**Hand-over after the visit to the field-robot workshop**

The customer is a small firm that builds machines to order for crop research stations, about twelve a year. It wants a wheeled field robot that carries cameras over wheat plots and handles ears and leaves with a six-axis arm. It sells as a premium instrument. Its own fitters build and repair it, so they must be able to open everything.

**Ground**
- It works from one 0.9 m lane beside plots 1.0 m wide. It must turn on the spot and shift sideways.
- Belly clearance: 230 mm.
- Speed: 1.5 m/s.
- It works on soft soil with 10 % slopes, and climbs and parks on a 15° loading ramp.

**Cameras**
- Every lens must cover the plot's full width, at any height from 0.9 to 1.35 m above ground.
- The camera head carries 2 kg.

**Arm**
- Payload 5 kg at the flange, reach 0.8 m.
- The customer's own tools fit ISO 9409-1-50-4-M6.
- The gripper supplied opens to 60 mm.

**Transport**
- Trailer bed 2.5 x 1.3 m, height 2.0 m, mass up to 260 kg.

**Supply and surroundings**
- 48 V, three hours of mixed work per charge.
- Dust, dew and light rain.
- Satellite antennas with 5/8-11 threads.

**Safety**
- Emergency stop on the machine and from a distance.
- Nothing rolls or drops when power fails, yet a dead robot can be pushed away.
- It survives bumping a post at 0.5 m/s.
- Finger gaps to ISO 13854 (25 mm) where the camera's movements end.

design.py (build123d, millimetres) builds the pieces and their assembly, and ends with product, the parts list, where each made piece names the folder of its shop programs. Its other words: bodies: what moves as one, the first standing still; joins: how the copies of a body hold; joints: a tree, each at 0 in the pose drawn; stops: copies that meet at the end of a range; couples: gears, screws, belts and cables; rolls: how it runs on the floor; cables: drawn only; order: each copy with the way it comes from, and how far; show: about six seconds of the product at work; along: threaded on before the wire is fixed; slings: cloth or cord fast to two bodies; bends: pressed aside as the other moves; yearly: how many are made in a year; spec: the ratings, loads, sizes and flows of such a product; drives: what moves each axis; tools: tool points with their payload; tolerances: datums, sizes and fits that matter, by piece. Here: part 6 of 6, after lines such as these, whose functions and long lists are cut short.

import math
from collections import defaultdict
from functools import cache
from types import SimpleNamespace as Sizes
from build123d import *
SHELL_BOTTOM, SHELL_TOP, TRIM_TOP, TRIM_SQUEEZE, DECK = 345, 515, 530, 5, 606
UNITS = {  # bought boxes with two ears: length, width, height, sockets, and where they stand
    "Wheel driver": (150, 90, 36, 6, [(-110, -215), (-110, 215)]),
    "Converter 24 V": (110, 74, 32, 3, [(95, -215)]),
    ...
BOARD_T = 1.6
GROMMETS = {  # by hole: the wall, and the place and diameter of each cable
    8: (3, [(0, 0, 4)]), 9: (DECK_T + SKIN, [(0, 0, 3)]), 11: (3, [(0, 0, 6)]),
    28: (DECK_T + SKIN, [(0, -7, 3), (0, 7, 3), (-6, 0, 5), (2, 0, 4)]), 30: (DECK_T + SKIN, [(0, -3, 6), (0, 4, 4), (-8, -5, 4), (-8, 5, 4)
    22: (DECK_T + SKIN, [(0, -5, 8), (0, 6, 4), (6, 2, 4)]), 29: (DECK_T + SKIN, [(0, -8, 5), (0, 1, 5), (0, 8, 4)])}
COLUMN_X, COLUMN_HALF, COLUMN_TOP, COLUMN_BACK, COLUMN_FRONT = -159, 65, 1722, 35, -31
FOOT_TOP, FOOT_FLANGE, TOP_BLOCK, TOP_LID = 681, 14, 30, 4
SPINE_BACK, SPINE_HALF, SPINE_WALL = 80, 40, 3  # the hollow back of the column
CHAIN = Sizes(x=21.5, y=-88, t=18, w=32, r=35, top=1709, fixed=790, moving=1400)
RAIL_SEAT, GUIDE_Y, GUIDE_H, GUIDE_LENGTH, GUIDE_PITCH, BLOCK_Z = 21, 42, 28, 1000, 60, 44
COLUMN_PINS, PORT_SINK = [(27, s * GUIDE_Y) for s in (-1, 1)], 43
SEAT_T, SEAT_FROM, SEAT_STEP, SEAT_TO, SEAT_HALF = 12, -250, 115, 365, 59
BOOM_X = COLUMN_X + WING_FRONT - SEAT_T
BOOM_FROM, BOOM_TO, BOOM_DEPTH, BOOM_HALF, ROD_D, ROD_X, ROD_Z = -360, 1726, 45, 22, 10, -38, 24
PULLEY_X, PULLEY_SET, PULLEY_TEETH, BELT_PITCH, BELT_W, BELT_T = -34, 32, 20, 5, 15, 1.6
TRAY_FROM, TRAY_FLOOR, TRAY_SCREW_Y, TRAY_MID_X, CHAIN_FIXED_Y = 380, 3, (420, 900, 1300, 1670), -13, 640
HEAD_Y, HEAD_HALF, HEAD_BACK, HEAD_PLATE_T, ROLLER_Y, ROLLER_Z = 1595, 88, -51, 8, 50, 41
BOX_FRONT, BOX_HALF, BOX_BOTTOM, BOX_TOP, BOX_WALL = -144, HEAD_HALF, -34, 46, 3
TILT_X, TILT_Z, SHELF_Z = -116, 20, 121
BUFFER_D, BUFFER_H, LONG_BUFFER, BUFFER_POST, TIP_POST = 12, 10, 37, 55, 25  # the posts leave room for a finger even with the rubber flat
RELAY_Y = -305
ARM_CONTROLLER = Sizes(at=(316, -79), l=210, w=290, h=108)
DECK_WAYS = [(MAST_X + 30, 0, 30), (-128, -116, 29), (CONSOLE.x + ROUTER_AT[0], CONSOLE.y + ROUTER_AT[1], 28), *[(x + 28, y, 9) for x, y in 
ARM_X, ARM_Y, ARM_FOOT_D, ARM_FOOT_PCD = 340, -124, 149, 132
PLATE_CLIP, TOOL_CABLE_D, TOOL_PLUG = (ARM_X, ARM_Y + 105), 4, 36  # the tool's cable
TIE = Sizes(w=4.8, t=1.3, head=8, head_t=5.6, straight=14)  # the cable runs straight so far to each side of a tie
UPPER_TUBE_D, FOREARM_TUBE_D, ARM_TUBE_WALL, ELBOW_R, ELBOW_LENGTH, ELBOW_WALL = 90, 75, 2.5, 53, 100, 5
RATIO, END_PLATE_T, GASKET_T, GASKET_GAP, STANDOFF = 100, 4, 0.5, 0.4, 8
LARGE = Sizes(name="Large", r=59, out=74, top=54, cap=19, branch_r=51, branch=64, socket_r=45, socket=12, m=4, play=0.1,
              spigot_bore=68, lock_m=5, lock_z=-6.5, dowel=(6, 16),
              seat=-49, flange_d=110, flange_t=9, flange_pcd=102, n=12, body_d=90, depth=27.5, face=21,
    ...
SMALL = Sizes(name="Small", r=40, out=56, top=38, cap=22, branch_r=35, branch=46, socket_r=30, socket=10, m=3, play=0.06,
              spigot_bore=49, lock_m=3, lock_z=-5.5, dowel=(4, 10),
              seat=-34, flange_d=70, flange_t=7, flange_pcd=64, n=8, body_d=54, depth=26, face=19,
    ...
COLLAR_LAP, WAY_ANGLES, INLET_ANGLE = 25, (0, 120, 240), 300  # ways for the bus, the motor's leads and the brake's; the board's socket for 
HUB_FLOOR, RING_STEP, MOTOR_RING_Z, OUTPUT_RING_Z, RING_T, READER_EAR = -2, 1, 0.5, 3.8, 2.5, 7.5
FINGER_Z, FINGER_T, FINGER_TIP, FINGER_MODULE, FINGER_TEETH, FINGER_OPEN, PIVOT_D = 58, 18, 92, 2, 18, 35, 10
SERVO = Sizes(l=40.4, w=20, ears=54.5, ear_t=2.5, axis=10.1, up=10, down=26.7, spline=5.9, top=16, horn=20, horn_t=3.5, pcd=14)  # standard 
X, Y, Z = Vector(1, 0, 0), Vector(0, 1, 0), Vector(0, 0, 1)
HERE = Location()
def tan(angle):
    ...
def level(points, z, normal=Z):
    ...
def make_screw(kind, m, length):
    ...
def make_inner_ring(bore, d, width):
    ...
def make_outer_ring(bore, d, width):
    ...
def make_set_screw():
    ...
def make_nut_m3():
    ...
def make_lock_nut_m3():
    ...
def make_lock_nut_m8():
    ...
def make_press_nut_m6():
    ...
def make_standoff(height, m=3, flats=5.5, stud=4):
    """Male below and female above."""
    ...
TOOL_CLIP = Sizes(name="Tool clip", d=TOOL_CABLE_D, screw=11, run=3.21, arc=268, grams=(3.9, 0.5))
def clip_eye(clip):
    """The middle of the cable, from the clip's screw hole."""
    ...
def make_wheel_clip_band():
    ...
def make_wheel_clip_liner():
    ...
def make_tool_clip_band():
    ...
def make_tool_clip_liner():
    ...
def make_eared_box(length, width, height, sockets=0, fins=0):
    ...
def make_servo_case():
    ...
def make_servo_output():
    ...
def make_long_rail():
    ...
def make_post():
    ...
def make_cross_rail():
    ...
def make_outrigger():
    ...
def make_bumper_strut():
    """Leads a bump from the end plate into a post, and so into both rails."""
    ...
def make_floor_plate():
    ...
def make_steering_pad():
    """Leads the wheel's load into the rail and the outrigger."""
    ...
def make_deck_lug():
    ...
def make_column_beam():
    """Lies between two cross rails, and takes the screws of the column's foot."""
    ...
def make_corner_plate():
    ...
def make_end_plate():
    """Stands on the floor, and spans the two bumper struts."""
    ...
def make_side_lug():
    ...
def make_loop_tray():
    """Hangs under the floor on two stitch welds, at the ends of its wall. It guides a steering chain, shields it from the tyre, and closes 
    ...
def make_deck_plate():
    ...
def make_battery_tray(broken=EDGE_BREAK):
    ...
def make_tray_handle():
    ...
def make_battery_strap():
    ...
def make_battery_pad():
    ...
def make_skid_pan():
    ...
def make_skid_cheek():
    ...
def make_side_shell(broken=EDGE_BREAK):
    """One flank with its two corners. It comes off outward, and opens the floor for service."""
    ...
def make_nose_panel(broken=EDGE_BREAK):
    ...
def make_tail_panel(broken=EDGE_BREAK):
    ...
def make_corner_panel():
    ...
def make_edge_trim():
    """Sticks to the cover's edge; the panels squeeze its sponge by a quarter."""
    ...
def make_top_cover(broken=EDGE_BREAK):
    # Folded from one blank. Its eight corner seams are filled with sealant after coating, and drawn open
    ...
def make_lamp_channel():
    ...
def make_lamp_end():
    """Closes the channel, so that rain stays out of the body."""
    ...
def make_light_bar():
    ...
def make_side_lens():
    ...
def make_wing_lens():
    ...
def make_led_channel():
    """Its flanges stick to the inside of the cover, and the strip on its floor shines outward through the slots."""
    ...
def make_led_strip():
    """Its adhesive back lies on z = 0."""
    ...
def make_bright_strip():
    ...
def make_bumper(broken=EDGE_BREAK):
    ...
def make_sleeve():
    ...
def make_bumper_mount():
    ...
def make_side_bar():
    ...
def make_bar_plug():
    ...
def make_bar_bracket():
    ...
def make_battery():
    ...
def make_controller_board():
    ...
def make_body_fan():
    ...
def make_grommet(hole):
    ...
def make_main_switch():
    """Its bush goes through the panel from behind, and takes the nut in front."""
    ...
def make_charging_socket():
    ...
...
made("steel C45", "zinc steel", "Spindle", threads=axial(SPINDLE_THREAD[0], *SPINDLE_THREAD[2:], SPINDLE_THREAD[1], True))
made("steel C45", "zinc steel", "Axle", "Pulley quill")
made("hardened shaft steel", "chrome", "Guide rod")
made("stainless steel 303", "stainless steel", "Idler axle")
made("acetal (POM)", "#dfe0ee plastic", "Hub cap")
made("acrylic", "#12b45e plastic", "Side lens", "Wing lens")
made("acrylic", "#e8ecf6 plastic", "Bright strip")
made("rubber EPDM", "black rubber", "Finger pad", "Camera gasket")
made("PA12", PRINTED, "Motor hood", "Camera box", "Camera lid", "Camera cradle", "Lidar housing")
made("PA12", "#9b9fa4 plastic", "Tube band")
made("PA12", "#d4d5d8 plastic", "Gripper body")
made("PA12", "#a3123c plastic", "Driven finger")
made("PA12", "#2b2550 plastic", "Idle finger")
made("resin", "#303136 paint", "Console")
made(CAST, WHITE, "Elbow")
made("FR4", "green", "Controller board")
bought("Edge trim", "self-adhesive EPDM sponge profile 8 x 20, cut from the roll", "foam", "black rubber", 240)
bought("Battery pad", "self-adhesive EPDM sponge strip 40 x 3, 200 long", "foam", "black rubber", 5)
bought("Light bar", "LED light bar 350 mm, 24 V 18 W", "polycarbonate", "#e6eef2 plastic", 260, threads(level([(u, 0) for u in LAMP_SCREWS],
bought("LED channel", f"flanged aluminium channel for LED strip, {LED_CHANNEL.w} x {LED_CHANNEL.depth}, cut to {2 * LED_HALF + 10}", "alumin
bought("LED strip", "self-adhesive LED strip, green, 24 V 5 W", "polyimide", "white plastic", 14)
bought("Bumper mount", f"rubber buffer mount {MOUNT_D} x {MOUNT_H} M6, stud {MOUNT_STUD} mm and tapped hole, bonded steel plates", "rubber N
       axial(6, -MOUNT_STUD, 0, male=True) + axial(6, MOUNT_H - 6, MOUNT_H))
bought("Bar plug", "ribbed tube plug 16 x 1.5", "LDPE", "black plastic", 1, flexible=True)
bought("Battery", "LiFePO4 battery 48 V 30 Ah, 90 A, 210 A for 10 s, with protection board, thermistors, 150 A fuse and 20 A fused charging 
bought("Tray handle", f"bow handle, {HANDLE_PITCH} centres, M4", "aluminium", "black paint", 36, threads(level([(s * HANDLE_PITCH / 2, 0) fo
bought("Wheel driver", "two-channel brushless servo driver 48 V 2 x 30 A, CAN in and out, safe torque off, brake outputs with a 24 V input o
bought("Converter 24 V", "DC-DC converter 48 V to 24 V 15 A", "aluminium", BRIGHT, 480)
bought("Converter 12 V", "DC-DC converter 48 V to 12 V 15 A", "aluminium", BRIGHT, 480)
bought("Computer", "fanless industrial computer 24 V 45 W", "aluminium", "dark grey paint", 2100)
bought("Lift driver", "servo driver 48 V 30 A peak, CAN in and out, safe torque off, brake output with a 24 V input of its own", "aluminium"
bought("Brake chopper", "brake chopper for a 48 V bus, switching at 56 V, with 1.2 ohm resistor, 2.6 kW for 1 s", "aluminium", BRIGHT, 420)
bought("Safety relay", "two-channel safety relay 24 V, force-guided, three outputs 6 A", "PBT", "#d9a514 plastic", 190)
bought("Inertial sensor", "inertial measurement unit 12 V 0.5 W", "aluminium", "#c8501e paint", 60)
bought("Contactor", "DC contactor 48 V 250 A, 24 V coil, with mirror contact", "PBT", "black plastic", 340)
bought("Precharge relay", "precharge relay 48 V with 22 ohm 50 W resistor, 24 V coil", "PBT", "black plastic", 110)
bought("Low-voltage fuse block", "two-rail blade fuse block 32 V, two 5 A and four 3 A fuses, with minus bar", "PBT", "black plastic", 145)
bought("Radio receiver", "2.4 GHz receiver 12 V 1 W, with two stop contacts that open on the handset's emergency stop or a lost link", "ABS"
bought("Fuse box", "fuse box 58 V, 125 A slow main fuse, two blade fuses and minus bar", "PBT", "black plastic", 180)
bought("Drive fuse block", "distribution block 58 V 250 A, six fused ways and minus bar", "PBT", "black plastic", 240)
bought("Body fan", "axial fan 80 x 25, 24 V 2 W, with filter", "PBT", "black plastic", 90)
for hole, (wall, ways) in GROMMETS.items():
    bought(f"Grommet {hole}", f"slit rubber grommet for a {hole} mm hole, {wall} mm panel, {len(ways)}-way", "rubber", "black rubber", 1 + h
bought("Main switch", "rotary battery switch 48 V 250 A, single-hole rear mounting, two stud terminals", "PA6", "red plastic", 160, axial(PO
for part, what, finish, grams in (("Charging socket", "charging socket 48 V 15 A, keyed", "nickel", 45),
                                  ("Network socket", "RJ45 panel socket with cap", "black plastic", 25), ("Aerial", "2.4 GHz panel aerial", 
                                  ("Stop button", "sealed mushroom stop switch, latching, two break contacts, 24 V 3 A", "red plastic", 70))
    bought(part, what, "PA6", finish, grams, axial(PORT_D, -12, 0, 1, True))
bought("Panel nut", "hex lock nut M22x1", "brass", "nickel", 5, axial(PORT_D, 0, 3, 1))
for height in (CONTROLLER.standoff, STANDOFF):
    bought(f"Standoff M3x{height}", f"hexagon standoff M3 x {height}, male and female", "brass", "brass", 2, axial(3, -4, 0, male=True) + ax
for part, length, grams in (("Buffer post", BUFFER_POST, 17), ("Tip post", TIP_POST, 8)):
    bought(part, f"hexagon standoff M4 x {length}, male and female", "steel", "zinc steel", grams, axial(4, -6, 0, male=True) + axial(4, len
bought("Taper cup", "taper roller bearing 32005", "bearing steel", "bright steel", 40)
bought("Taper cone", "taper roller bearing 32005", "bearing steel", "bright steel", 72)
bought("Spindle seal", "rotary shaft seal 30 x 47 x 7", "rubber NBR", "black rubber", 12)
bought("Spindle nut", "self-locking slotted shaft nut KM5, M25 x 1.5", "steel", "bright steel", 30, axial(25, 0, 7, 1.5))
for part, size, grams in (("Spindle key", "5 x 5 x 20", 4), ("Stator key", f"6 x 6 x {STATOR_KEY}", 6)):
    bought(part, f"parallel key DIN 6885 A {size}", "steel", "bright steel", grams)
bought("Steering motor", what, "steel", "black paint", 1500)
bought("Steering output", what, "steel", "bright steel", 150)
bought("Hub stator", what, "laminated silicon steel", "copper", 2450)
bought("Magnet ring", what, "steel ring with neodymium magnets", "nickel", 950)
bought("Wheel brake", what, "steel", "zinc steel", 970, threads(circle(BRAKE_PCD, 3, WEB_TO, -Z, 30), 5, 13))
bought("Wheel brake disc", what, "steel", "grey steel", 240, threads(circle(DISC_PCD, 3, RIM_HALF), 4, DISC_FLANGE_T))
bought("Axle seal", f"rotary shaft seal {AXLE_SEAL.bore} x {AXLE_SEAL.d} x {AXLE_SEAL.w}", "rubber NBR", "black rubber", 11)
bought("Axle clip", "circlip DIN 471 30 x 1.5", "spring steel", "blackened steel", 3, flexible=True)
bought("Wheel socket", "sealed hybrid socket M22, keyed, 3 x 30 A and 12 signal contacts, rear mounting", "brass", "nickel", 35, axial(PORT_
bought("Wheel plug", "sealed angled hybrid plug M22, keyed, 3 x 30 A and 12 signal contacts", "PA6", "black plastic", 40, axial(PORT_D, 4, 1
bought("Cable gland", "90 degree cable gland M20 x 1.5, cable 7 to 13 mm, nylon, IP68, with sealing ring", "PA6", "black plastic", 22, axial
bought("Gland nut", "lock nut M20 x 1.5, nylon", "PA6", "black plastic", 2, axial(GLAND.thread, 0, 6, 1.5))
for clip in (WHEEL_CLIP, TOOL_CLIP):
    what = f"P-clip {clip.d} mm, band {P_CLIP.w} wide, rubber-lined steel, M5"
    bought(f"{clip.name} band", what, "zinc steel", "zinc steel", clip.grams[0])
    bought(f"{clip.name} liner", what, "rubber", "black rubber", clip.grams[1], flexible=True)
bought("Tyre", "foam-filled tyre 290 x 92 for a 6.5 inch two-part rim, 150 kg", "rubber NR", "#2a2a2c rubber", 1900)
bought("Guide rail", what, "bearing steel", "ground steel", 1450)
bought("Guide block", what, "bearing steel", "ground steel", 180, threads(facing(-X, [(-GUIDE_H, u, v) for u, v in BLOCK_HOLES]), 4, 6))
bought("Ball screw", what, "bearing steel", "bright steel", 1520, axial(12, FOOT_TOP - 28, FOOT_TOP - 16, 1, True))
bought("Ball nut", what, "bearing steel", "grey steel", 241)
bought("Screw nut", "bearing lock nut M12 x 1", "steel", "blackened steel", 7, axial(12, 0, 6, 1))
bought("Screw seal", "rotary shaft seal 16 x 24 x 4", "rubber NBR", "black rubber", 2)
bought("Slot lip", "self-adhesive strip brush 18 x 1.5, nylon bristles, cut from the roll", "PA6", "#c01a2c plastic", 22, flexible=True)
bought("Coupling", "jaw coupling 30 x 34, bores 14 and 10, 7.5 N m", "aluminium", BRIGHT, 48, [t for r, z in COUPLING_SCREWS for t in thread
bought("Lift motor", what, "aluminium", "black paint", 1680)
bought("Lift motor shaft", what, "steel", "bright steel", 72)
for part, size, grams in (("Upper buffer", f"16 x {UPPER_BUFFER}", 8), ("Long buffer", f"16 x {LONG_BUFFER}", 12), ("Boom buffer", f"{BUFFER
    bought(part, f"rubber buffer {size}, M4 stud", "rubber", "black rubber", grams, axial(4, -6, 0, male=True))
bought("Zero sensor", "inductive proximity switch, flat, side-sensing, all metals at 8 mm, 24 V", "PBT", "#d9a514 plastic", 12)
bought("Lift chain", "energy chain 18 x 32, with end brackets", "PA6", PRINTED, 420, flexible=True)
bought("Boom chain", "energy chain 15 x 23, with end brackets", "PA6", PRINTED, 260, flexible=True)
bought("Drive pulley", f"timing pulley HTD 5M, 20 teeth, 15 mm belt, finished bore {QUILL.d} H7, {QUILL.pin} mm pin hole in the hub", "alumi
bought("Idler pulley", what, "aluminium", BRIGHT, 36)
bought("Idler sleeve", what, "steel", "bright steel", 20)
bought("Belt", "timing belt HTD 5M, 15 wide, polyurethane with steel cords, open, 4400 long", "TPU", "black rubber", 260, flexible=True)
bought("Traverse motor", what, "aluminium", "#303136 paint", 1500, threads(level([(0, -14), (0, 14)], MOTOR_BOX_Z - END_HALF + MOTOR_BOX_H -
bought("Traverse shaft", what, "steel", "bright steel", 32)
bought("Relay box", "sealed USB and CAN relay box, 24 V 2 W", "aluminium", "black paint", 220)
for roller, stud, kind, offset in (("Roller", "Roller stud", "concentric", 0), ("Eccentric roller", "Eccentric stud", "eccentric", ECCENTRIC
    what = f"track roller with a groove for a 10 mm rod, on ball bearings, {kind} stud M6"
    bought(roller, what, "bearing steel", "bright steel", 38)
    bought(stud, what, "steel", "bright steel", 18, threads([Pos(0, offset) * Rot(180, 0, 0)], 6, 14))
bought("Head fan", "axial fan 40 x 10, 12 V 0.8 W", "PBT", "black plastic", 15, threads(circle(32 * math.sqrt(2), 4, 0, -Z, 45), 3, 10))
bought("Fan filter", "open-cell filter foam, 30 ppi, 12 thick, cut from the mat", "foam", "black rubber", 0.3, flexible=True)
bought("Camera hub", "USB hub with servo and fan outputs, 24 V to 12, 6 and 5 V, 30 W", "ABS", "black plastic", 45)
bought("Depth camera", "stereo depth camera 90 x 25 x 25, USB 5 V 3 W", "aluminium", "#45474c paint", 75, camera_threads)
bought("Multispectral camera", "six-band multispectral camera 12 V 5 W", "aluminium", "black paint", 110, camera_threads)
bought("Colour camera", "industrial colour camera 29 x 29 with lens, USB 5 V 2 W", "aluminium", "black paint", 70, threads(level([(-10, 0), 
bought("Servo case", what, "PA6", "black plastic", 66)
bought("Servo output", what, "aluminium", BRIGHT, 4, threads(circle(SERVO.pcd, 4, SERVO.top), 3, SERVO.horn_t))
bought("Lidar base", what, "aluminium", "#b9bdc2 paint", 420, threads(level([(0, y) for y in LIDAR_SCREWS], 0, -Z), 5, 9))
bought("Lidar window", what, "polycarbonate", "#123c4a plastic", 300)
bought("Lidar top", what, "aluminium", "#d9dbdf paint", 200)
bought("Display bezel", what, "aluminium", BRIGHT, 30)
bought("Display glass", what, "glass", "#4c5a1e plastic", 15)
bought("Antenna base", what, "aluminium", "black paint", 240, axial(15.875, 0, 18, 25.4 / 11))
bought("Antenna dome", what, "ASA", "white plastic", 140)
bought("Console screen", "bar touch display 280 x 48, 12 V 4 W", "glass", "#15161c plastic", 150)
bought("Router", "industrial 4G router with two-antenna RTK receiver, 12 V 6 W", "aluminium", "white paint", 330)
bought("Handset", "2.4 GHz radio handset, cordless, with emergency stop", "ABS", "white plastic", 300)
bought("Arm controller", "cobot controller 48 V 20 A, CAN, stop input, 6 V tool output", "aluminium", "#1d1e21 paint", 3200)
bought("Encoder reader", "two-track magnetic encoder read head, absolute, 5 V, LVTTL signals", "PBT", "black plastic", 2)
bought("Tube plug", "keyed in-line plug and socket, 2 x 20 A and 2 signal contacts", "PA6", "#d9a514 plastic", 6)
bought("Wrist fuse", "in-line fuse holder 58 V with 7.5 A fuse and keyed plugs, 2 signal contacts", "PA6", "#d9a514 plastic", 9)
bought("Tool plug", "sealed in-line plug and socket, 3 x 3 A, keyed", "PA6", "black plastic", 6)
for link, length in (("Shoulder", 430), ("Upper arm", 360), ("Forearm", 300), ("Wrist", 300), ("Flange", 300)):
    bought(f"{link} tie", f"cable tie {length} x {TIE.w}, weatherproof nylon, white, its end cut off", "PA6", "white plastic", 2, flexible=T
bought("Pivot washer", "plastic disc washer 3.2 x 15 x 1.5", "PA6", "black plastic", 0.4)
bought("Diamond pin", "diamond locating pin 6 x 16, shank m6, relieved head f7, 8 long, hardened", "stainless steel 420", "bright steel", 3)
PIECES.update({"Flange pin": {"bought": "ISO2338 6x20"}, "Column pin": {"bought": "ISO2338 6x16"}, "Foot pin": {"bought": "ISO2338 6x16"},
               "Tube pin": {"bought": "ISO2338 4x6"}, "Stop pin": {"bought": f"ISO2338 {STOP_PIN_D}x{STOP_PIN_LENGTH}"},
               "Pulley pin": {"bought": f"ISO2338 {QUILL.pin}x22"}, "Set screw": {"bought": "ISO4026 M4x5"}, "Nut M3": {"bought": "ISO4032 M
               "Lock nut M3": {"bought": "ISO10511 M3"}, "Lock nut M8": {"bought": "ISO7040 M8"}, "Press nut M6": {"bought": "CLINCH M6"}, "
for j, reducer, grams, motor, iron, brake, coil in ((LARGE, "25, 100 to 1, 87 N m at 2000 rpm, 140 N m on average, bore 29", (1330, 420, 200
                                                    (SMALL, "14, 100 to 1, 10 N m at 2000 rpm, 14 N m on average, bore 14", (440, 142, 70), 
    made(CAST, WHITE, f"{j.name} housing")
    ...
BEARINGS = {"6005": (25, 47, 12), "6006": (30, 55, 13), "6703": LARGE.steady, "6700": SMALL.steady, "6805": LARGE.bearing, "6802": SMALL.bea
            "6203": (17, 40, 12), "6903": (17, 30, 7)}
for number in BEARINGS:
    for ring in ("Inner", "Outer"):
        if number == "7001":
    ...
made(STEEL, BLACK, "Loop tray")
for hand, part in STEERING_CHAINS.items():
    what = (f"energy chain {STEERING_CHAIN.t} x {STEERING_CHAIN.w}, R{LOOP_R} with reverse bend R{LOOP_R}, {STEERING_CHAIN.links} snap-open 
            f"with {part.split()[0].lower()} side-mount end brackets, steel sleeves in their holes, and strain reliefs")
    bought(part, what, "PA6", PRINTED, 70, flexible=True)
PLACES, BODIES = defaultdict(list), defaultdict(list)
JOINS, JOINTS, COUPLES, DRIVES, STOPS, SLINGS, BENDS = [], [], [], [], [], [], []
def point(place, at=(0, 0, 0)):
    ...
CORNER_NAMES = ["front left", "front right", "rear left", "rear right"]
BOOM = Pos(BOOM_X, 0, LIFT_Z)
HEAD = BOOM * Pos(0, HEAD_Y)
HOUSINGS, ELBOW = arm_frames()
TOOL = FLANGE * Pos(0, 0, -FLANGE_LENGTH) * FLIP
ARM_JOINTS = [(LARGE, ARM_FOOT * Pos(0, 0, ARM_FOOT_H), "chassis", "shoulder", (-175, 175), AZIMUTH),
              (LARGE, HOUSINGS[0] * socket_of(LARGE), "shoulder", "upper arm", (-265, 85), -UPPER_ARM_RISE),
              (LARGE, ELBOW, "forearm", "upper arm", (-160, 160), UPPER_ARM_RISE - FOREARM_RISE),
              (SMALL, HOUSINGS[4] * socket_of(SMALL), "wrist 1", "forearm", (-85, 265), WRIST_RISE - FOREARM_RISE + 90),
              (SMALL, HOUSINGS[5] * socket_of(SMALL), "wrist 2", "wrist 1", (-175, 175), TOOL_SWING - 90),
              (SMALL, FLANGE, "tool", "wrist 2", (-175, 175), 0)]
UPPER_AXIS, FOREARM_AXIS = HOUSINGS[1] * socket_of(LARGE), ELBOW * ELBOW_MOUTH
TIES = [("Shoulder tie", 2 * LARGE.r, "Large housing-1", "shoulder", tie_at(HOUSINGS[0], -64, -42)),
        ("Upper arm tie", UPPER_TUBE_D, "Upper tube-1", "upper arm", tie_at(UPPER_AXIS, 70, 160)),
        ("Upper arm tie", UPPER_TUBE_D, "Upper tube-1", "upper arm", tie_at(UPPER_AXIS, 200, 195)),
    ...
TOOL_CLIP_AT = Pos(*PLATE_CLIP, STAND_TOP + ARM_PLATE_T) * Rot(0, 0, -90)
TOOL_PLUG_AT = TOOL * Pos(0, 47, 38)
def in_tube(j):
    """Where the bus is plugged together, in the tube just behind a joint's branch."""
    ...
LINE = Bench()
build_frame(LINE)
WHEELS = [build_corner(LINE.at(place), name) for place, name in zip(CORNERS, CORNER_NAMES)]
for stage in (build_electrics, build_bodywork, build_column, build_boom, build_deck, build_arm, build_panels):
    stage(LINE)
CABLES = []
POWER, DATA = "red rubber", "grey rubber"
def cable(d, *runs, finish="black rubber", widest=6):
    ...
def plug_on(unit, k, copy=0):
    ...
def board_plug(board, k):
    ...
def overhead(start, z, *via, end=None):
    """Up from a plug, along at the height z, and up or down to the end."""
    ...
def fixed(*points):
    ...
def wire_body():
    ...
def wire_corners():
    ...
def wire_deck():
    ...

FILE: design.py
def wire_boom():
    """Thin chain cables climb to the boom: its supply (2 x 0.75 mm2), the cameras' data and the bus"""
    x, y, _ = DECK_WAYS[1]
    up, down, crest = COLUMN_X + CHAIN.x + CHAIN.t / 2, COLUMN_X + CHAIN_BACK - CHAIN.t / 2, CHAIN.top - CHAIN.t / 2
    for (_, v, d), start, z in zip(GROMMETS[29][1], (plug_on("Drive fuse block", 4), plug_on("Computer", 3), board_plug(1, 2)), (528, 534, 554)):
        run = CHAIN.y + v
        cable(d, overhead(start, z, (x + 4 * v, -60), (x, y + v)), fixed((x, y + v, 670), (up, run, 740), (up, run, 900)),
              ("lift", HERE, [(up, run, crest), (down, run, crest), (down, run, 1335), (down - 20, -170 + v, 1335), (BOOM_X + 22, -215, 1408 + v), (BOOM_X + 22, RELAY_Y + 32, 1408 + v)]))
    behind, top = 18, -BOOM_HALF
    cable(5, ("lift", BOOM, [(behind, RELAY_Y - 22, top), (behind, RELAY_Y - 22, 62), (-20, BOOM_FROM + 15, 62), (-20, BOOM_FROM + 15, 130), (-28, BOOM_FROM - PULLEY_SET + 26, 130)]))
    cable(3, ("lift", BOOM, [(behind, RELAY_Y - 8, top), (behind, RELAY_Y - 8, 35), (0, BOOM_SENSOR[1], 35), (BOOM_SENSOR[0] + 5, BOOM_SENSOR[1], 35)]))
    low, high, duct = BOOM_HALF + TRAY_FLOOR + 7.5, SHELF_Z - 4 - 7.5, SEAT_HALF + TRAY_FLOOR + 10
    bow, corner, (x, y) = (high - low) / 2, (high - low) / 2 * tan(22.5), LID_WAYS[0][:2]
    loop = [(TRAY_MID_X, BOOM_CHAIN_LOOP - HEAD_Y + u, low + bow + v) for u, v in ((corner, -bow), (bow, -corner), (bow, corner), (corner, bow))]
    cable(6, ("lift", BOOM, [(behind, RELAY_Y + 18, top), (behind, RELAY_Y + 18, 96), (TRAY_MID_X, -250, 96), (TRAY_MID_X, -190, duct), (TRAY_MID_X, TRAY_FROM + 20, duct),
                             (TRAY_MID_X, TRAY_FROM + 120, low + 2), (TRAY_MID_X, CHAIN_FIXED_Y, low), (TRAY_MID_X, CHAIN_FIXED_Y + 40, low)]),
          ("head", HEAD, [*loop, (TRAY_MID_X, -100, high), (-60, -100, high - 6), (x, y, high - 12), (x, y, 24), (HUB_AT[0] - 12, y, 24)]))
    face, under = HUB_AT[0] - 12, HUB_AT[2] - 16
    cable(3, ("head", HEAD, [(face + 5, -8, under), (face + 5, -8, 0), (*DEPTH_CAMERA_AT, -14), (*DEPTH_CAMERA_AT, BOX_BOTTOM)]))
    cable(3, ("head", HEAD, [(face, SPECTRAL_AT[1], 16), (*SPECTRAL_AT, 16), (*SPECTRAL_AT, BOX_BOTTOM)]))
    cable(2, ("head", HEAD, [(face, -64, 12), (CAMERA_X, -64, 12), (CAMERA_X, 13 - BOX_HALF, 12)]))
    cable(3, ("head", HEAD, [(face, 0, TILT_Z), (TILT_X - 4, 0, TILT_Z), (TILT_X - 4, BOX_HALF - SERVO.down, TILT_Z)]))
    x, y, _ = LID_WAYS[1]
    cable(4, ("head", HEAD, [(face, y, 30), (x, y, 30), (x, y, 92), (x - 6, 110, 92)]), ("camera", HEAD * CRADLE, [(0, -40, 90), (0, -3, 90), (0, -3, 54.5)]))


def in_joint(k, points, body=None):
    return body or ARM_JOINTS[k][3], HOUSINGS[k], [(x, 0, z) for x, z in points]


def hub_plug(j):
    """Radius and height of the place where the lead enters the plug in a hub's mouth."""
    return j.tube[0] / 2 - j.tube[1] + 3, HUB_FLOOR - j.plug / 2 - 0.5


def at_hub(k):
    j, mouth, output, *_ = ARM_JOINTS[k]
    return output, mouth, [(0, 0, HUB_FLOOR - j.plug)]


def to_branch(k, end=None):
    """From the bush, past the brake and through the window: to the plug in the tube, of that length, or down to the plug in the hub that sits in the branch."""
    j = ARM_JOINTS[k][0]
    start, middle, (r, z) = [(j.way, j.top + END_PLATE_T + 1)], sum(j.window) / 2, hub_plug(j)
    if end:
        x, _, z = in_tube(j).position - X * end / 2
        return in_joint(k, start + [(j.way, middle), (j.branch + 2, middle), (x - 12, z), (x, z)])
    return in_joint(k, start + [(j.way, middle + 4.5), (j.branch + z, middle - 5), (j.branch + z, r)])


def beyond(k, length):
    x, _, z = in_tube(ARM_JOINTS[k][0]).position + X * length / 2
    return in_joint(k, [(x + 20, z), (x, z)])


def wire_arm():
    cable(5, fixed((ARM_X, ARM_Y, DECK + ARM_CONTROLLER.h)), at_hub(0))
    for k, end in ((0, None), (2, TUBE_PLUG), (3, WRIST_FUSE), (4, None), (5, None)):
        cable(4.5 if k < 3 else 3, to_branch(k, end), widest=3)
    cable(4.5, to_branch(1, TUBE_PLUG), beyond(2, TUBE_PLUG), widest=3)
    cable(3, at_hub(2), ("forearm", ELBOW, [(0, 0, -ELBOW_DROP), (ELBOW_LENGTH + 40, 0, -ELBOW_DROP)]), beyond(3, WRIST_FUSE))
    for k, (place, (j, mouth, output, body, *_)) in enumerate(zip(HOUSINGS, ARM_JOINTS)):
        coil, board, brake = j.stack_at + j.stack + j.coil, j.top + END_PLATE_T + STANDOFF, brake_face(j) - j.brake_t / 2
        plugs, row = board + BOARD_T + (2.6 if j is LARGE else 1.2), (-j.core - 0.05, 0, j.core + 0.05)
        rise = lambda v: [(j.way, v, plugs), (lead_socket(j), v, plugs)]
        for v in row:  # the motor's three leads; the two cores and the pair of the bus, to the branch and through the hollow shaft
            cable(j.core, (body, place * Rot(0, 0, WAY_ANGLES[1]), [(min(j.way, j.stator_d / 2 - 4), v, coil), (j.way, v, coil + 10), *rise(v)]), finish=POWER, widest=3)
            cable(j.core, (body, place, [(j.way, v, j.top + END_PLATE_T + 1), *rise(v)]), widest=3)
            if k < 5:
                cable(j.core, (output, mouth, [(0, 0, HUB_FLOOR + 10)]), (body, place * Rot(0, 0, INLET_ANGLE), [(0, v, j.top), (0, v, plugs), (j.inlet, v, plugs)]), widest=3)
        cable(1.5, (body, place * Rot(0, 0, WAY_ANGLES[2]), [(j.brake_d / 2, 0, brake), (j.way, 0, brake), *rise(0)]), widest=3)
        x = encoder_plug(j)
        cable(1.2, (body, place, [(x + 4, 0, board - 7), (x, 0, board - 7), (x, 0, board - 3)]), finish=DATA)


def wire_tool():
    """The gripper's cable is fast to each link, and crosses each joint in a loop of its own. From tie to tie the loops of J1 to J6 are
    360, 650, 680, 360, 310 and 220 long; wound round the joints at the ends of their ranges they take up 295, 470, 620, 295, 270 and 140."""
    front, (x, y, z) = ARM_CONTROLLER.at[0] - ARM_CONTROLLER.l / 2, point(TOOL_CLIP_AT, clip_eye(TOOL_CLIP))
    shoulder, upper_root, upper_end, fore_root, fore_end, wrist_1, wrist_2, flange = (
        (body, place, [((d + TOOL_CABLE_D) / 2, 0, s * TIE.straight) for s in (-1, 0, 1)]) for _, d, _, body, place in TIES)
    lead_out = fixed((front, -110, 705), (front - 30, -110, 705), (front - 30, -100, z + 12), (240, -70, z), (x - 50, y, z), (x + 30, y, z))
    j1 = [fixed((x + 50, 60, z), (x + 125, 60, z), (x + 120, -30, z)), ("shoulder", HOUSINGS[0], [(60, -56, -125)])]
    j2 = [("shoulder", HOUSINGS[0], [(60, -76, -44), (100, -100, -85), (135, -55, -142), (262, 95, -142), (240, 30, -50)]), ("upper arm", HOUSINGS[1], [(0, 0, 105), (50, -57, 73), (85, -54, 22)])]
    along_tube = "upper arm", UPPER_AXIS, [(-49, 2, 135)]
    j3 = [("upper arm", HOUSINGS[1], [(330, -50, -30), (362, -30, -70)]), ("forearm", ELBOW, [(22, 60, -60), (43, 39, -107), (68, -20, -108), (120, -70, -55), (165, -130, 30), (215, -100, 25), (170, -50, -60)])]
    j4 = [("forearm", HOUSINGS[3], [(45, -56, -8), (25, -66, -50)]), ("wrist 1", HOUSINGS[4], [(40, 70, 30), (15, 75, 85), (-35, 60, 60), (-32, 36, 5)])]
    j5 = [("wrist 1", HOUSINGS[4], [(-62, 52, -78), (-145, 50, -92)]), ("wrist 2", HOUSINGS[5], [(-28, -145, 10), (-5, -54, 0)])]
    j6 = [("wrist 2", HOUSINGS[5], [(-26, -54, -80), (-72, -85, -75)]), ("tool", TOOL, [(-35, 112, -48), (-12, 58, -55)])]
    plug_in, plug_out = (("tool", TOOL_PLUG_AT, [(0, 0, s * (TOOL_PLUG / 2 + v)) for v in ends]) for s, ends in ((-1, (8, 0)), (1, (0, 20))))
    cable(TOOL_CABLE_D, lead_out, *j1, shoulder, *j2, upper_root, along_tube, upper_end, *j3, fore_root, fore_end, *j4, wrist_1, *j5, wrist_2, *j6, flange, plug_in, widest=12)
    cable(TOOL_CABLE_D, plug_out, ("tool", TOOL * GRIP_SERVO, [(18, 0, -85), (-20, 0, -85), (-20, 0, -SERVO.down)]))


for stage in (wire_body, wire_corners, wire_deck, wire_boom, wire_arm, wire_tool):
    stage()


def copies(name, shape):
    return [place * shape for place in PLACES[name]]


if __name__ == "__main__":
    assembly = Compound(children=[
        *copies("Floor plate", make_floor_plate()),  # Floor plate
        *copies("Long rail", make_long_rail()),  # Long rail
        *copies("Outrigger", make_outrigger()),  # Outrigger
        *copies("Steering pad", make_steering_pad()),  # Steering pad
        *copies("Post", make_post()),  # Post
        *copies("Deck lug", make_deck_lug()),  # Deck lug
        *copies("Cross rail", make_cross_rail()),  # Cross rail
        *copies("Column beam", make_column_beam()),  # Column beam
        *copies("Corner plate", make_corner_plate()),  # Corner plate
        *copies("End plate", make_end_plate()),  # End plate
        *copies("Bumper strut", make_bumper_strut()),  # Bumper strut
        *copies("Side lug", make_side_lug()),  # Side lug
        *copies("Loop tray", make_loop_tray()),  # Loop tray
        *copies("Steering housing", make_steering_housing()),  # Steering housing
        *copies("Taper cup", make_taper_cup()),  # Taper cup
        *copies("Taper cone", make_taper_cone()),  # Taper cone
        *copies("Spindle seal", make_spindle_seal()),  # Spindle seal
        *copies("Cap screw M6x16", make_screw("Cap", 6, 16)),  # Cap screw M6x16
        *copies("Spindle", make_spindle()),  # Spindle
        *copies("Spindle nut", make_spindle_nut()),  # Spindle nut
        *copies("Spindle key", make_spindle_key()),  # Spindle key
        *copies("Steering motor", make_steering_motor()),  # Steering motor
        *copies("Steering output", make_steering_output()),  # Steering output
        *copies("Cap screw M5x16", make_screw("Cap", 5, 16)),  # Cap screw M5x16
        *copies("Leg head", make_leg_head()),  # Leg head
        *copies("Stop pin", make_stop_pin()),  # Stop pin
        *copies("Cap screw M8x10", make_screw("Cap", 8, 10)),  # Cap screw M8x10
        *copies("Cap screw M6x20", make_screw("Cap", 6, 20)),  # Cap screw M6x20
        *copies("Leg", make_leg()),  # Leg
        *copies("Cap screw M8x35", make_screw("Cap", 8, 35)),  # Cap screw M8x35
        *copies("Axle", make_axle()),  # Axle
        *copies("Axle clip", make_axle_clip()),  # Axle clip
        *copies("Inner ring 6006", make_inner_ring(*BEARINGS["6006"])),  # Inner ring 6006
        *copies("Outer ring 6006", make_outer_ring(*BEARINGS["6006"])),  # Outer ring 6006
        *copies("Stator key", make_stator_key()),  # Stator key
        *copies("Hub stator", make_hub_stator()),  # Hub stator
        *copies("Magnet ring", make_magnet_ring()),  # Magnet ring
        *copies("Wheel brake", make_wheel_brake()),  # Wheel brake
        *copies("Wheel brake disc", make_wheel_brake_disc()),  # Wheel brake disc
        *copies("Rim", make_rim()),  # Rim
        *copies("Tyre", make_tyre()),  # Tyre
        *copies("Outer hub cover", make_outer_hub_cover()),  # Outer hub cover
        *copies("Inner ring 6005", make_inner_ring(*BEARINGS["6005"])),  # Inner ring 6005
        *copies("Outer ring 6005", make_outer_ring(*BEARINGS["6005"])),  # Outer ring 6005
        *copies("Cap screw M5x12", make_screw("Cap", 5, 12)),  # Cap screw M5x12
        *copies("Inner hub cover", make_inner_hub_cover()),  # Inner hub cover
        *copies("Axle seal", make_axle_seal()),  # Axle seal
        *copies("Cap screw M4x12", make_screw("Cap", 4, 12)),  # Cap screw M4x12
        *copies("Hub cap", make_hub_cap()),  # Hub cap
        *copies("Cap ring", make_cap_ring()),  # Cap ring
        *copies("Axle cap", make_axle_cap()),  # Axle cap
        *copies("Wheel socket", make_wheel_socket()),  # Wheel socket
        *copies("Wheel plug", make_wheel_plug()),  # Wheel plug
        *copies("Wheel clip band", make_wheel_clip_band()),  # Wheel clip band
        *copies("Wheel clip liner", make_wheel_clip_liner()),  # Wheel clip liner
        *copies("Right-hand steering chain", make_right_hand_steering_chain()),  # Right-hand steering chain
        *copies("Left-hand steering chain", make_left_hand_steering_chain()),  # Left-hand steering chain
        *copies("Lock nut M3", make_lock_nut_m3()),  # Lock nut M3
        *copies("Cable gland", make_cable_gland()),  # Cable gland
        *copies("Gland nut", make_gland_nut()),  # Gland nut
        *copies("Body fan", make_body_fan()),  # Body fan
        *copies("Cap screw M4x30", make_screw("Cap", 4, 30)),  # Cap screw M4x30
        *copies("Battery", make_battery()),  # Battery
        *copies("Battery tray", make_battery_tray()),  # Battery tray
        *copies("Tray handle", make_tray_handle()),  # Tray handle
        *copies("Button screw M4x6", make_screw("Button", 4, 6)),  # Button screw M4x6
        *copies("Battery strap", make_battery_strap()),  # Battery strap
        *copies("Battery pad", make_battery_pad()),  # Battery pad
        *copies("Wheel driver", make_eared_box(*UNITS["Wheel driver"][:4], fins=8)),  # Wheel driver
        *copies("Cap screw M4x8", make_screw("Cap", 4, 8)),  # Cap screw M4x8
        *copies("Converter 24 V", make_eared_box(*UNITS["Converter 24 V"][:4], fins=8)),  # Converter 24 V
        *copies("Converter 12 V", make_eared_box(*UNITS["Converter 12 V"][:4], fins=8)),  # Converter 12 V
        *copies("Computer", make_eared_box(*UNITS["Computer"][:4], fins=8)),  # Computer
        *copies("Lift driver", make_eared_box(*UNITS["Lift driver"][:4])),  # Lift driver
        *copies("Brake chopper", make_eared_box(*UNITS["Brake chopper"][:4], fins=4)),  # Brake chopper
        *copies("Safety relay", make_eared_box(*UNITS["Safety relay"][:4])),  # Safety relay
        *copies("Inertial sensor", make_eared_box(*UNITS["Inertial sensor"][:4])),  # Inertial sensor
        *copies("Contactor", make_eared_box(*UNITS["Contactor"][:4])),  # Contactor
        *copies("Precharge relay", make_eared_box(*UNITS["Precharge relay"][:4])),  # Precharge relay
        *copies("Low-voltage fuse block", make_eared_box(*UNITS["Low-voltage fuse block"][:4])),  # Low-voltage fuse block
        *copies("Radio receiver", make_eared_box(*UNITS["Radio receiver"][:4])),  # Radio receiver
        *copies("Drive fuse block", make_eared_box(*UNITS["Drive fuse block"][:4])),  # Drive fuse block
        *copies("Fuse box", make_eared_box(*UNITS["Fuse box"][:4])),  # Fuse box
        *copies("Standoff M3x10", make_standoff(10)),  # Standoff M3x10
        *copies("Controller board", make_controller_board()),  # Controller board
        *copies("Button screw M3x6", make_screw("Button", 3, 6)),  # Button screw M3x6
        *copies("Skid pan", make_skid_pan()),  # Skid pan
        *copies("Skid cheek", make_skid_cheek()),  # Skid cheek
        *copies("Deck plate", make_deck_plate()),  # Deck plate
        *copies("Countersunk screw M6x12", make_screw("Countersunk", 6, 12)),  # Countersunk screw M6x12
        *copies("Top cover", make_top_cover()),  # Top cover
        *copies("Lamp channel", make_lamp_channel()),  # Lamp channel
        *copies("Lamp end", make_lamp_end()),  # Lamp end
        *copies("Light bar", make_light_bar()),  # Light bar
        *copies("Button screw M4x10", make_screw("Button", 4, 10)),  # Button screw M4x10
        *copies("LED strip", make_led_strip()),  # LED strip
        *copies("LED channel", make_led_channel()),  # LED channel
        *copies("Side lens", make_side_lens()),  # Side lens
        *copies("Wing lens", make_wing_lens()),  # Wing lens
        *copies("Bright strip", make_bright_strip()),  # Bright strip
        *copies("Stop button", make_stop_button()),  # Stop button
        *copies("Panel nut", make_panel_nut()),  # Panel nut
        *copies("Edge trim", make_edge_trim()),  # Edge trim
        *copies("Button screw M4x8", make_screw("Button", 4, 8)),  # Button screw M4x8
        *copies("Grommet 29", make_grommet(29)),  # Grommet 29
        *copies("Grommet 9", make_grommet(9)),  # Grommet 9
        *copies("Grommet 22", make_grommet(22)),  # Grommet 22
        *copies("Grommet 28", make_grommet(28)),  # Grommet 28
        *copies("Grommet 30", make_grommet(30)),  # Grommet 30
        *copies("Grommet 11", make_grommet(11)),  # Grommet 11
        *copies("Grommet 8", make_grommet(8)),  # Grommet 8
        *copies("Column foot", make_column_foot()),  # Column foot
        *copies("Inner ring 7001", make_inner_ring(*BEARINGS["7001"])),  # Inner ring 7001
        *copies("Outer ring 7001", make_outer_ring(*BEARINGS["7001"])),  # Outer ring 7001
        *copies("Bearing retainer", make_bearing_retainer()),  # Bearing retainer
        *copies("Screw seal", make_screw_seal()),  # Screw seal
        *copies("Column pin", make_column_pin()),  # Column pin
        *copies("Diamond pin", make_diamond_pin()),  # Diamond pin
        *copies("Cap screw M8x50", make_screw("Cap", 8, 50)),  # Cap screw M8x50
        *copies("Long buffer", make_long_buffer()),  # Long buffer
        *copies("Ball screw", make_ball_screw()),  # Ball screw
        *copies("Ball nut", make_ball_nut()),  # Ball nut
        *copies("Screw nut", make_screw_nut()),  # Screw nut
        *copies("Coupling", make_coupling()),  # Coupling
        *copies("Lift motor", make_lift_motor()),  # Lift motor
        *copies("Lift motor shaft", make_lift_motor_shaft()),  # Lift motor shaft
        *copies("Set screw", make_set_screw()),  # Set screw
        *copies("Lift carriage", make_lift_carriage()),  # Lift carriage
        *copies("Cap screw M5x20", make_screw("Cap", 5, 20)),  # Cap screw M5x20
        *copies("Column profile", make_column_profile()),  # Column profile
        *copies("Guide rail", make_guide_rail()),  # Guide rail
        *copies("Cap screw M4x16", make_screw("Cap", 4, 16)),  # Cap screw M4x16
        *copies("Guide block", make_guide_block()),  # Guide block
        *copies("Gusset", make_gusset()),  # Gusset
        *copies("Button screw M5x14", make_screw("Button", 5, 14)),  # Button screw M5x14
        *copies("Cap screw M4x20", make_screw("Cap", 4, 20)),  # Cap screw M4x20
        *copies("Inner ring 6000", make_inner_ring(*BEARINGS["6000"])),  # Inner ring 6000
        *copies("Outer ring 6000", make_outer_ring(*BEARINGS["6000"])),  # Outer ring 6000
        *copies("Column top", make_column_top()),  # Column top
        *copies("Button screw M6x16", make_screw("Button", 6, 16)),  # Button screw M6x16
        *copies("Upper buffer", make_upper_buffer()),  # Upper buffer
        *copies("Column cover", make_column_cover()),  # Column cover
        *copies("Slot lip", make_slot_lip()),  # Slot lip
        *copies("Zero sensor", make_zero_sensor()),  # Zero sensor
        *copies("Button screw M3x10", make_screw("Button", 3, 10)),  # Button screw M3x10
        *copies("Cap screw M8x30", make_screw("Cap", 8, 30)),  # Cap screw M8x30
        *copies("Chain guide", make_chain_guide()),  # Chain guide
        *copies("Boom seat", make_boom_seat()),  # Boom seat
        *copies("Chain arm", make_chain_arm()),  # Chain arm
        *copies("Cap screw M8x25", make_screw("Cap", 8, 25)),  # Cap screw M8x25
        *copies("Boom profile", make_boom_profile()),  # Boom profile
        *copies("Guide rod", make_guide_rod()),  # Guide rod
        *copies("Head plate", make_head_plate()),  # Head plate
        *copies("Eccentric stud", make_eccentric_stud()),  # Eccentric stud
        *copies("Eccentric roller", make_eccentric_roller()),  # Eccentric roller
        *copies("Roller stud", make_roller_stud()),  # Roller stud
        *copies("Roller", make_roller()),  # Roller
        *copies("Countersunk screw M6x20", make_screw("Countersunk", 6, 20)),  # Countersunk screw M6x20
        *copies("Belt clip", make_belt_clip()),  # Belt clip
        *copies("Belt pad", make_belt_pad()),  # Belt pad
        *copies("Countersunk screw M3x12", make_screw("Countersunk", 3, 12)),  # Countersunk screw M3x12
        *copies("Camera box", make_camera_box()),  # Camera box
        *copies("Depth camera", make_depth_camera()),  # Depth camera
        *copies("Button screw M3x8", make_screw("Button", 3, 8)),  # Button screw M3x8
        *copies("Multispectral camera", make_multispectral_camera()),  # Multispectral camera
        *copies("Head fan", make_head_fan()),  # Head fan
        *copies("Fan filter", make_fan_filter()),  # Fan filter
        *copies("Camera hub", make_camera_hub()),  # Camera hub
        *copies("Servo case", make_servo_case()),  # Servo case
        *copies("Servo output", make_servo_output()),  # Servo output
        *copies("Tapping screw 2.9x9.5", make_screw("Tapping", 2.9, 9.5)),  # Tapping screw 2.9x9.5
        *copies("Camera cradle", make_camera_cradle()),  # Camera cradle
        *copies("Colour camera", make_colour_camera()),  # Colour camera
        *copies("Camera lid", make_camera_lid()),  # Camera lid
        *copies("Camera gasket", make_camera_gasket()),  # Camera gasket
        *copies("Drive housing", make_drive_housing()),  # Drive housing
        *copies("End strap", make_end_strap()),  # End strap
        *copies("Button screw M5x10", make_screw("Button", 5, 10)),  # Button screw M5x10
        *copies("Idler housing", make_idler_housing()),  # Idler housing
        *copies("Boom buffer", make_boom_buffer()),  # Boom buffer
        *copies("Buffer post", make_standoff(BUFFER_POST, 4, 7, 6)),  # Buffer post
        *copies("Tip post", make_standoff(TIP_POST, 4, 7, 6)),  # Tip post
        *copies("Idler sleeve", make_idler_sleeve()),  # Idler sleeve
        *copies("Idler pulley", make_idler_pulley()),  # Idler pulley
        *copies("Idler axle", make_idler_axle()),  # Idler axle
        *copies("Button screw M4x35", make_screw("Button", 4, 35)),  # Button screw M4x35
        *copies("Traverse motor", make_traverse_motor()),  # Traverse motor
        *copies("Traverse shaft", make_traverse_shaft()),  # Traverse shaft
        *copies("Drive pulley", make_drive_pulley()),  # Drive pulley
        *copies("Pulley quill", make_pulley_quill()),  # Pulley quill
        *copies("Pulley pin", make_pulley_pin()),  # Pulley pin
        *copies("Inner ring 6203", make_inner_ring(*BEARINGS["6203"])),  # Inner ring 6203
        *copies("Outer ring 6203", make_outer_ring(*BEARINGS["6203"])),  # Outer ring 6203
        *copies("Inner ring 6903", make_inner_ring(*BEARINGS["6903"])),  # Inner ring 6903
        *copies("Outer ring 6903", make_outer_ring(*BEARINGS["6903"])),  # Outer ring 6903
        *copies("Belt", make_belt()),  # Belt
        *copies("Motor hood", make_motor_hood()),  # Motor hood
        *copies("Hood cover", make_hood_cover()),  # Hood cover
        *copies("Drive hatch", make_drive_hatch()),  # Drive hatch
        *copies("Relay box", make_relay_box()),  # Relay box
        *copies("Cap screw M4x10", make_screw("Cap", 4, 10)),  # Cap screw M4x10
        *copies("Boom clamp", make_boom_clamp()),  # Boom clamp
        *copies("Cable duct", make_cable_duct()),  # Cable duct
        *copies("Cap screw M5x45", make_screw("Cap", 5, 45)),  # Cap screw M5x45
        *copies("Chain tray", make_chain_tray()),  # Chain tray
        *copies("Cap screw M5x30", make_screw("Cap", 5, 30)),  # Cap screw M5x30
        *copies("Boom chain", make_boom_chain()),  # Boom chain
        *copies("Nut M3", make_nut_m3()),  # Nut M3
        *copies("Lift chain", make_lift_chain()),  # Lift chain
        *copies("Button screw M3x5", make_screw("Button", 3, 5)),  # Button screw M3x5
        *copies("Lidar housing", make_lidar_housing()),  # Lidar housing
        *copies("Display bezel", make_display_bezel()),  # Display bezel
        *copies("Display glass", make_display_glass()),  # Display glass
        *copies("Lidar plate", make_lidar_plate()),  # Lidar plate
        *copies("Lidar base", make_lidar_base()),  # Lidar base
        *copies("Lidar window", make_lidar_window()),  # Lidar window
        *copies("Lidar top", make_lidar_top()),  # Lidar top
        *copies("Tapping screw 2.9x16", make_screw("Tapping", 2.9, 16)),  # Tapping screw 2.9x16
        *copies("Antenna post", make_antenna_post()),  # Antenna post
        *copies("Lock nut M8", make_lock_nut_m8()),  # Lock nut M8
        *copies("Antenna base", make_antenna_base()),  # Antenna base
        *copies("Antenna dome", make_antenna_dome()),  # Antenna dome
        *copies("Arm controller", make_arm_controller()),  # Arm controller
        *copies("Arm stand", make_arm_stand()),  # Arm stand
        *copies("Press nut M6", make_press_nut_m6()),  # Press nut M6
        *copies("Cap screw M6x12", make_screw("Cap", 6, 12)),  # Cap screw M6x12
        *copies("Arm plate", make_arm_plate()),  # Arm plate
        *copies("Console", make_console()),  # Console
        *copies("Console screen", make_console_screen()),  # Console screen
        *copies("Router", make_router()),  # Router
        *copies("Handset", make_handset()),  # Handset
        *copies("Arm foot", make_arm_foot()),  # Arm foot
        *copies("Foot pin", make_column_pin()),  # Foot pin
        *copies("Large housing", make_large_housing()),  # Large housing
        *copies("Large stator", make_large_stator()),  # Large stator
        *copies("Large reducer case", make_large_reducer_case()),  # Large reducer case
        *copies("Large reducer output", make_large_reducer_output()),  # Large reducer output
        *copies("Large reducer input", make_large_reducer_input()),  # Large reducer input
        *copies("Large rotor shaft", make_large_rotor_shaft()),  # Large rotor shaft
        *copies("Cap screw M3x35", make_screw("Cap", 3, 35)),  # Cap screw M3x35
        *copies("Large rotor", make_large_rotor()),  # Large rotor
        *copies("Large seal", make_large_seal()),  # Large seal
        *copies("Large hub", make_large_hub()),  # Large hub

        *copies("Large socket ring", socket_ring(LARGE)),  # Large socket ring
        *copies("Large dowel", pull_dowel(LARGE)),  # Large dowel
        *copies("Large cable tube", make_large_cable_tube()),  # Large cable tube
        *copies("Large bus socket", make_large_bus_socket()),  # Large bus socket
        *copies("Inner ring 6703", make_inner_ring(*BEARINGS["6703"])),  # Inner ring 6703
        *copies("Outer ring 6703", make_outer_ring(*BEARINGS["6703"])),  # Outer ring 6703
        *copies("Large bearing plate", make_large_bearing_plate()),  # Large bearing plate
        *copies("Inner ring 6805", make_inner_ring(*BEARINGS["6805"])),  # Inner ring 6805
        *copies("Outer ring 6805", make_outer_ring(*BEARINGS["6805"])),  # Outer ring 6805
        *copies("Large cable bush", make_large_cable_bush()),  # Large cable bush
        *copies("Large brake", make_large_brake()),  # Large brake
        *copies("Large brake disc", make_large_brake_disc()),  # Large brake disc
        *copies("Countersunk screw M3x14", make_screw("Countersunk", 3, 14)),  # Countersunk screw M3x14
        *copies("Large gasket", make_large_gasket()),  # Large gasket
        *copies("Countersunk screw M3x10", make_screw("Countersunk", 3, 10)),  # Countersunk screw M3x10
        *copies("Large motor ring", make_large_motor_ring()),  # Large motor ring
        *copies("Large output ring", make_large_output_ring()),  # Large output ring
        *copies("Encoder reader", make_encoder_reader()),  # Encoder reader
        *copies("Standoff M3x8", make_standoff(8)),  # Standoff M3x8
        *copies("Large driver board", make_large_driver_board()),  # Large driver board
        *copies("Large cap", make_large_cap()),  # Large cap
        *copies("Cap screw M3x16", make_screw("Cap", 3, 16)),  # Cap screw M3x16
        *copies("Upper tube", make_upper_tube()),  # Upper tube
        *copies("Tube pin", make_tube_pin()),  # Tube pin
        *copies("Countersunk screw M5x16", make_screw("Countersunk", 5, 16)),  # Countersunk screw M5x16
        *copies("Tube plug", make_tube_plug()),  # Tube plug
        *copies("Tube band", make_tube_band()),  # Tube band
        *copies("Large collar", make_large_collar()),  # Large collar
        *copies("Elbow", make_elbow()),  # Elbow
        *copies("Forearm tube", make_forearm_tube()),  # Forearm tube
        *copies("Wrist fuse", make_wrist_fuse()),  # Wrist fuse
        *copies("Small collar", make_small_collar()),  # Small collar
        *copies("Small housing", make_small_housing()),  # Small housing
        *copies("Small stator", make_small_stator()),  # Small stator
        *copies("Small reducer case", make_small_reducer_case()),  # Small reducer case
        *copies("Small reducer output", make_small_reducer_output()),  # Small reducer output
        *copies("Small reducer input", make_small_reducer_input()),  # Small reducer input
        *copies("Small rotor shaft", make_small_rotor_shaft()),  # Small rotor shaft
        *copies("Cap screw M3x20", make_screw("Cap", 3, 20)),  # Cap screw M3x20
        *copies("Small rotor", make_small_rotor()),  # Small rotor
        *copies("Cap screw M3x12", make_screw("Cap", 3, 12)),  # Cap screw M3x12
        *copies("Small seal", make_small_seal()),  # Small seal
        *copies("Small hub", make_small_hub()),  # Small hub
        *copies("Small socket ring", socket_ring(SMALL)),  # Small socket ring
        *copies("Small dowel", pull_dowel(SMALL)),  # Small dowel
        *copies("Small cable tube", make_small_cable_tube()),  # Small cable tube
        *copies("Small bus socket", make_small_bus_socket()),  # Small bus socket
        *copies("Inner ring 6700", make_inner_ring(*BEARINGS["6700"])),  # Inner ring 6700
        *copies("Outer ring 6700", make_outer_ring(*BEARINGS["6700"])),  # Outer ring 6700
        *copies("Cap screw M3x10", make_screw("Cap", 3, 10)),  # Cap screw M3x10
        *copies("Small bearing plate", make_small_bearing_plate()),  # Small bearing plate
        *copies("Inner ring 6802", make_inner_ring(*BEARINGS["6802"])),  # Inner ring 6802
        *copies("Outer ring 6802", make_outer_ring(*BEARINGS["6802"])),  # Outer ring 6802
        *copies("Small cable bush", make_small_cable_bush()),  # Small cable bush
        *copies("Small brake", make_small_brake()),  # Small brake
        *copies("Small brake disc", make_small_brake_disc()),  # Small brake disc
        *copies("Small gasket", make_small_gasket()),  # Small gasket
        *copies("Small motor ring", make_small_motor_ring()),  # Small motor ring
        *copies("Small output ring", make_small_output_ring()),  # Small output ring
        *copies("Small driver board", make_small_driver_board()),  # Small driver board
        *copies("Small cap", make_small_cap()),  # Small cap
        *copies("Tool flange", make_tool_flange()),  # Tool flange
        *copies("Flange pin", make_flange_pin()),  # Flange pin
        *copies("Tool adapter", make_tool_adapter()),  # Tool adapter
        *copies("Button screw M4x12", make_screw("Button", 4, 12)),  # Button screw M4x12
        *copies("Gripper body", make_gripper_body()),  # Gripper body
        *copies("Driven finger", make_driven_finger()),  # Driven finger
        *copies("Finger pad", make_finger_pad()),  # Finger pad
        *copies("Idle finger", make_idle_finger()),  # Idle finger
        *copies("Pivot washer", make_pivot_washer()),  # Pivot washer
        *copies("Tool clip band", make_tool_clip_band()),  # Tool clip band
        *copies("Tool clip liner", make_tool_clip_liner()),  # Tool clip liner
        *copies("Shoulder tie", make_shoulder_tie()),  # Shoulder tie
        *copies("Upper arm tie", make_upper_arm_tie()),  # Upper arm tie
        *copies("Forearm tie", make_forearm_tie()),  # Forearm tie
        *copies("Wrist tie", make_wrist_tie()),  # Wrist tie
        *copies("Flange tie", make_flange_tie()),  # Flange tie
        *copies("Tool plug", make_tool_plug()),  # Tool plug
        *copies("Side shell", make_side_shell()),  # Side shell
        *copies("Nose panel", make_nose_panel()),  # Nose panel
        *copies("Tail panel", make_tail_panel()),  # Tail panel
        *copies("Main switch", make_main_switch()),  # Main switch
        *copies("Charging socket", make_charging_socket()),  # Charging socket
        *copies("Network socket", make_network_socket()),  # Network socket
        *copies("Aerial", make_aerial()),  # Aerial
        *copies("Corner panel", make_corner_panel()),  # Corner panel
        *copies("Sleeve", make_sleeve()),  # Sleeve
        *copies("Bumper mount", make_bumper_mount()),  # Bumper mount
        *copies("Cap screw M6x8", make_screw("Cap", 6, 8)),  # Cap screw M6x8
        *copies("Bumper", make_bumper()),  # Bumper
        *copies("Cap screw M6x40", make_screw("Cap", 6, 40)),  # Cap screw M6x40
        *copies("Side bar", make_side_bar()),  # Side bar
        *copies("Bar bracket", make_bar_bracket()),  # Bar bracket
        *copies("Bar plug", make_bar_plug()),  # Bar plug
    ])

product = {
    "name": "Wheat inspection robot",
    "yearly": 12,
    "pieces": PIECES,
    "bodies": BODIES,
    "joins": JOINS,
    # The ranges are those of each axis alone. The controller keeps the arm off the body and the column, and the lowered head off the lidar and the antennas.
    "joints": JOINTS,
    "stops": STOPS,
    "couples": COUPLES,
    "slings": SLINGS,
    "bends": BENDS,
    "drives": DRIVES,
    "rolls": {"along": [-1, 0, 0], "wheels": WHEELS},
    # 5 kg is the arm's rating at its flange; the small gripper presses 7 N on each pad, for ears and leaves.
    "tools": [{"on": "Tool flange-1", "at": point(TOOL), "payload_kg": 5}, {"on": "Head plate-1", "at": point(HEAD, (CAMERA_X, 0, 0)), "payload_kg": 2}],
    "tolerances": {"Column foot": pin_holes(level(COLUMN_PINS, FOOT_TOP)), "Column top": pin_holes(level(COLUMN_PINS, PROFILE_TOP, -Z)),
                   "Column profile": pin_holes(level(COLUMN_PINS, FOOT_TOP, -Z), datums=[(RAIL_SEAT + SPINE_WALL / 2, 0, FOOT_TOP), (*COLUMN_PINS[0], FOOT_TOP + 2)]),
                   "Arm foot": pin_holes(base_pins(BASE_TOP, Z)), "Large hub": pin_holes(base_pins(0.5 - LARGE.socket))},
    "cables": CABLES,
    "order": LINE.steps,
    "show": [{"move": {"roll": 400, "traverse": -1000}, "seconds": 1.6},
             {"move": {"lift": -420, "camera tilt": 60, "J1": 85, "J2": 15, "J3": -25, "gripper": FINGER_OPEN}, "seconds": 1.6},
             {"move": {"traverse": -100, "camera tilt": -45, "J2": 40, "J4": -25, "J5": 20, "J6": 90}, "seconds": 1.4},
             {"move": {"gripper": 0, **{f"{name} steering": 35 for name in CORNER_NAMES}}, "seconds": 0.8},
             {"move": {"lift": 0, "traverse": 0, "camera tilt": 0, **{f"J{k}": 0 for k in range(1, 7)}, **{f"{name} steering": 0 for name in CORNER_NAMES}}, "seconds": 1.8}],
    "spec": {"grams": 200000, "volts": 48},
}
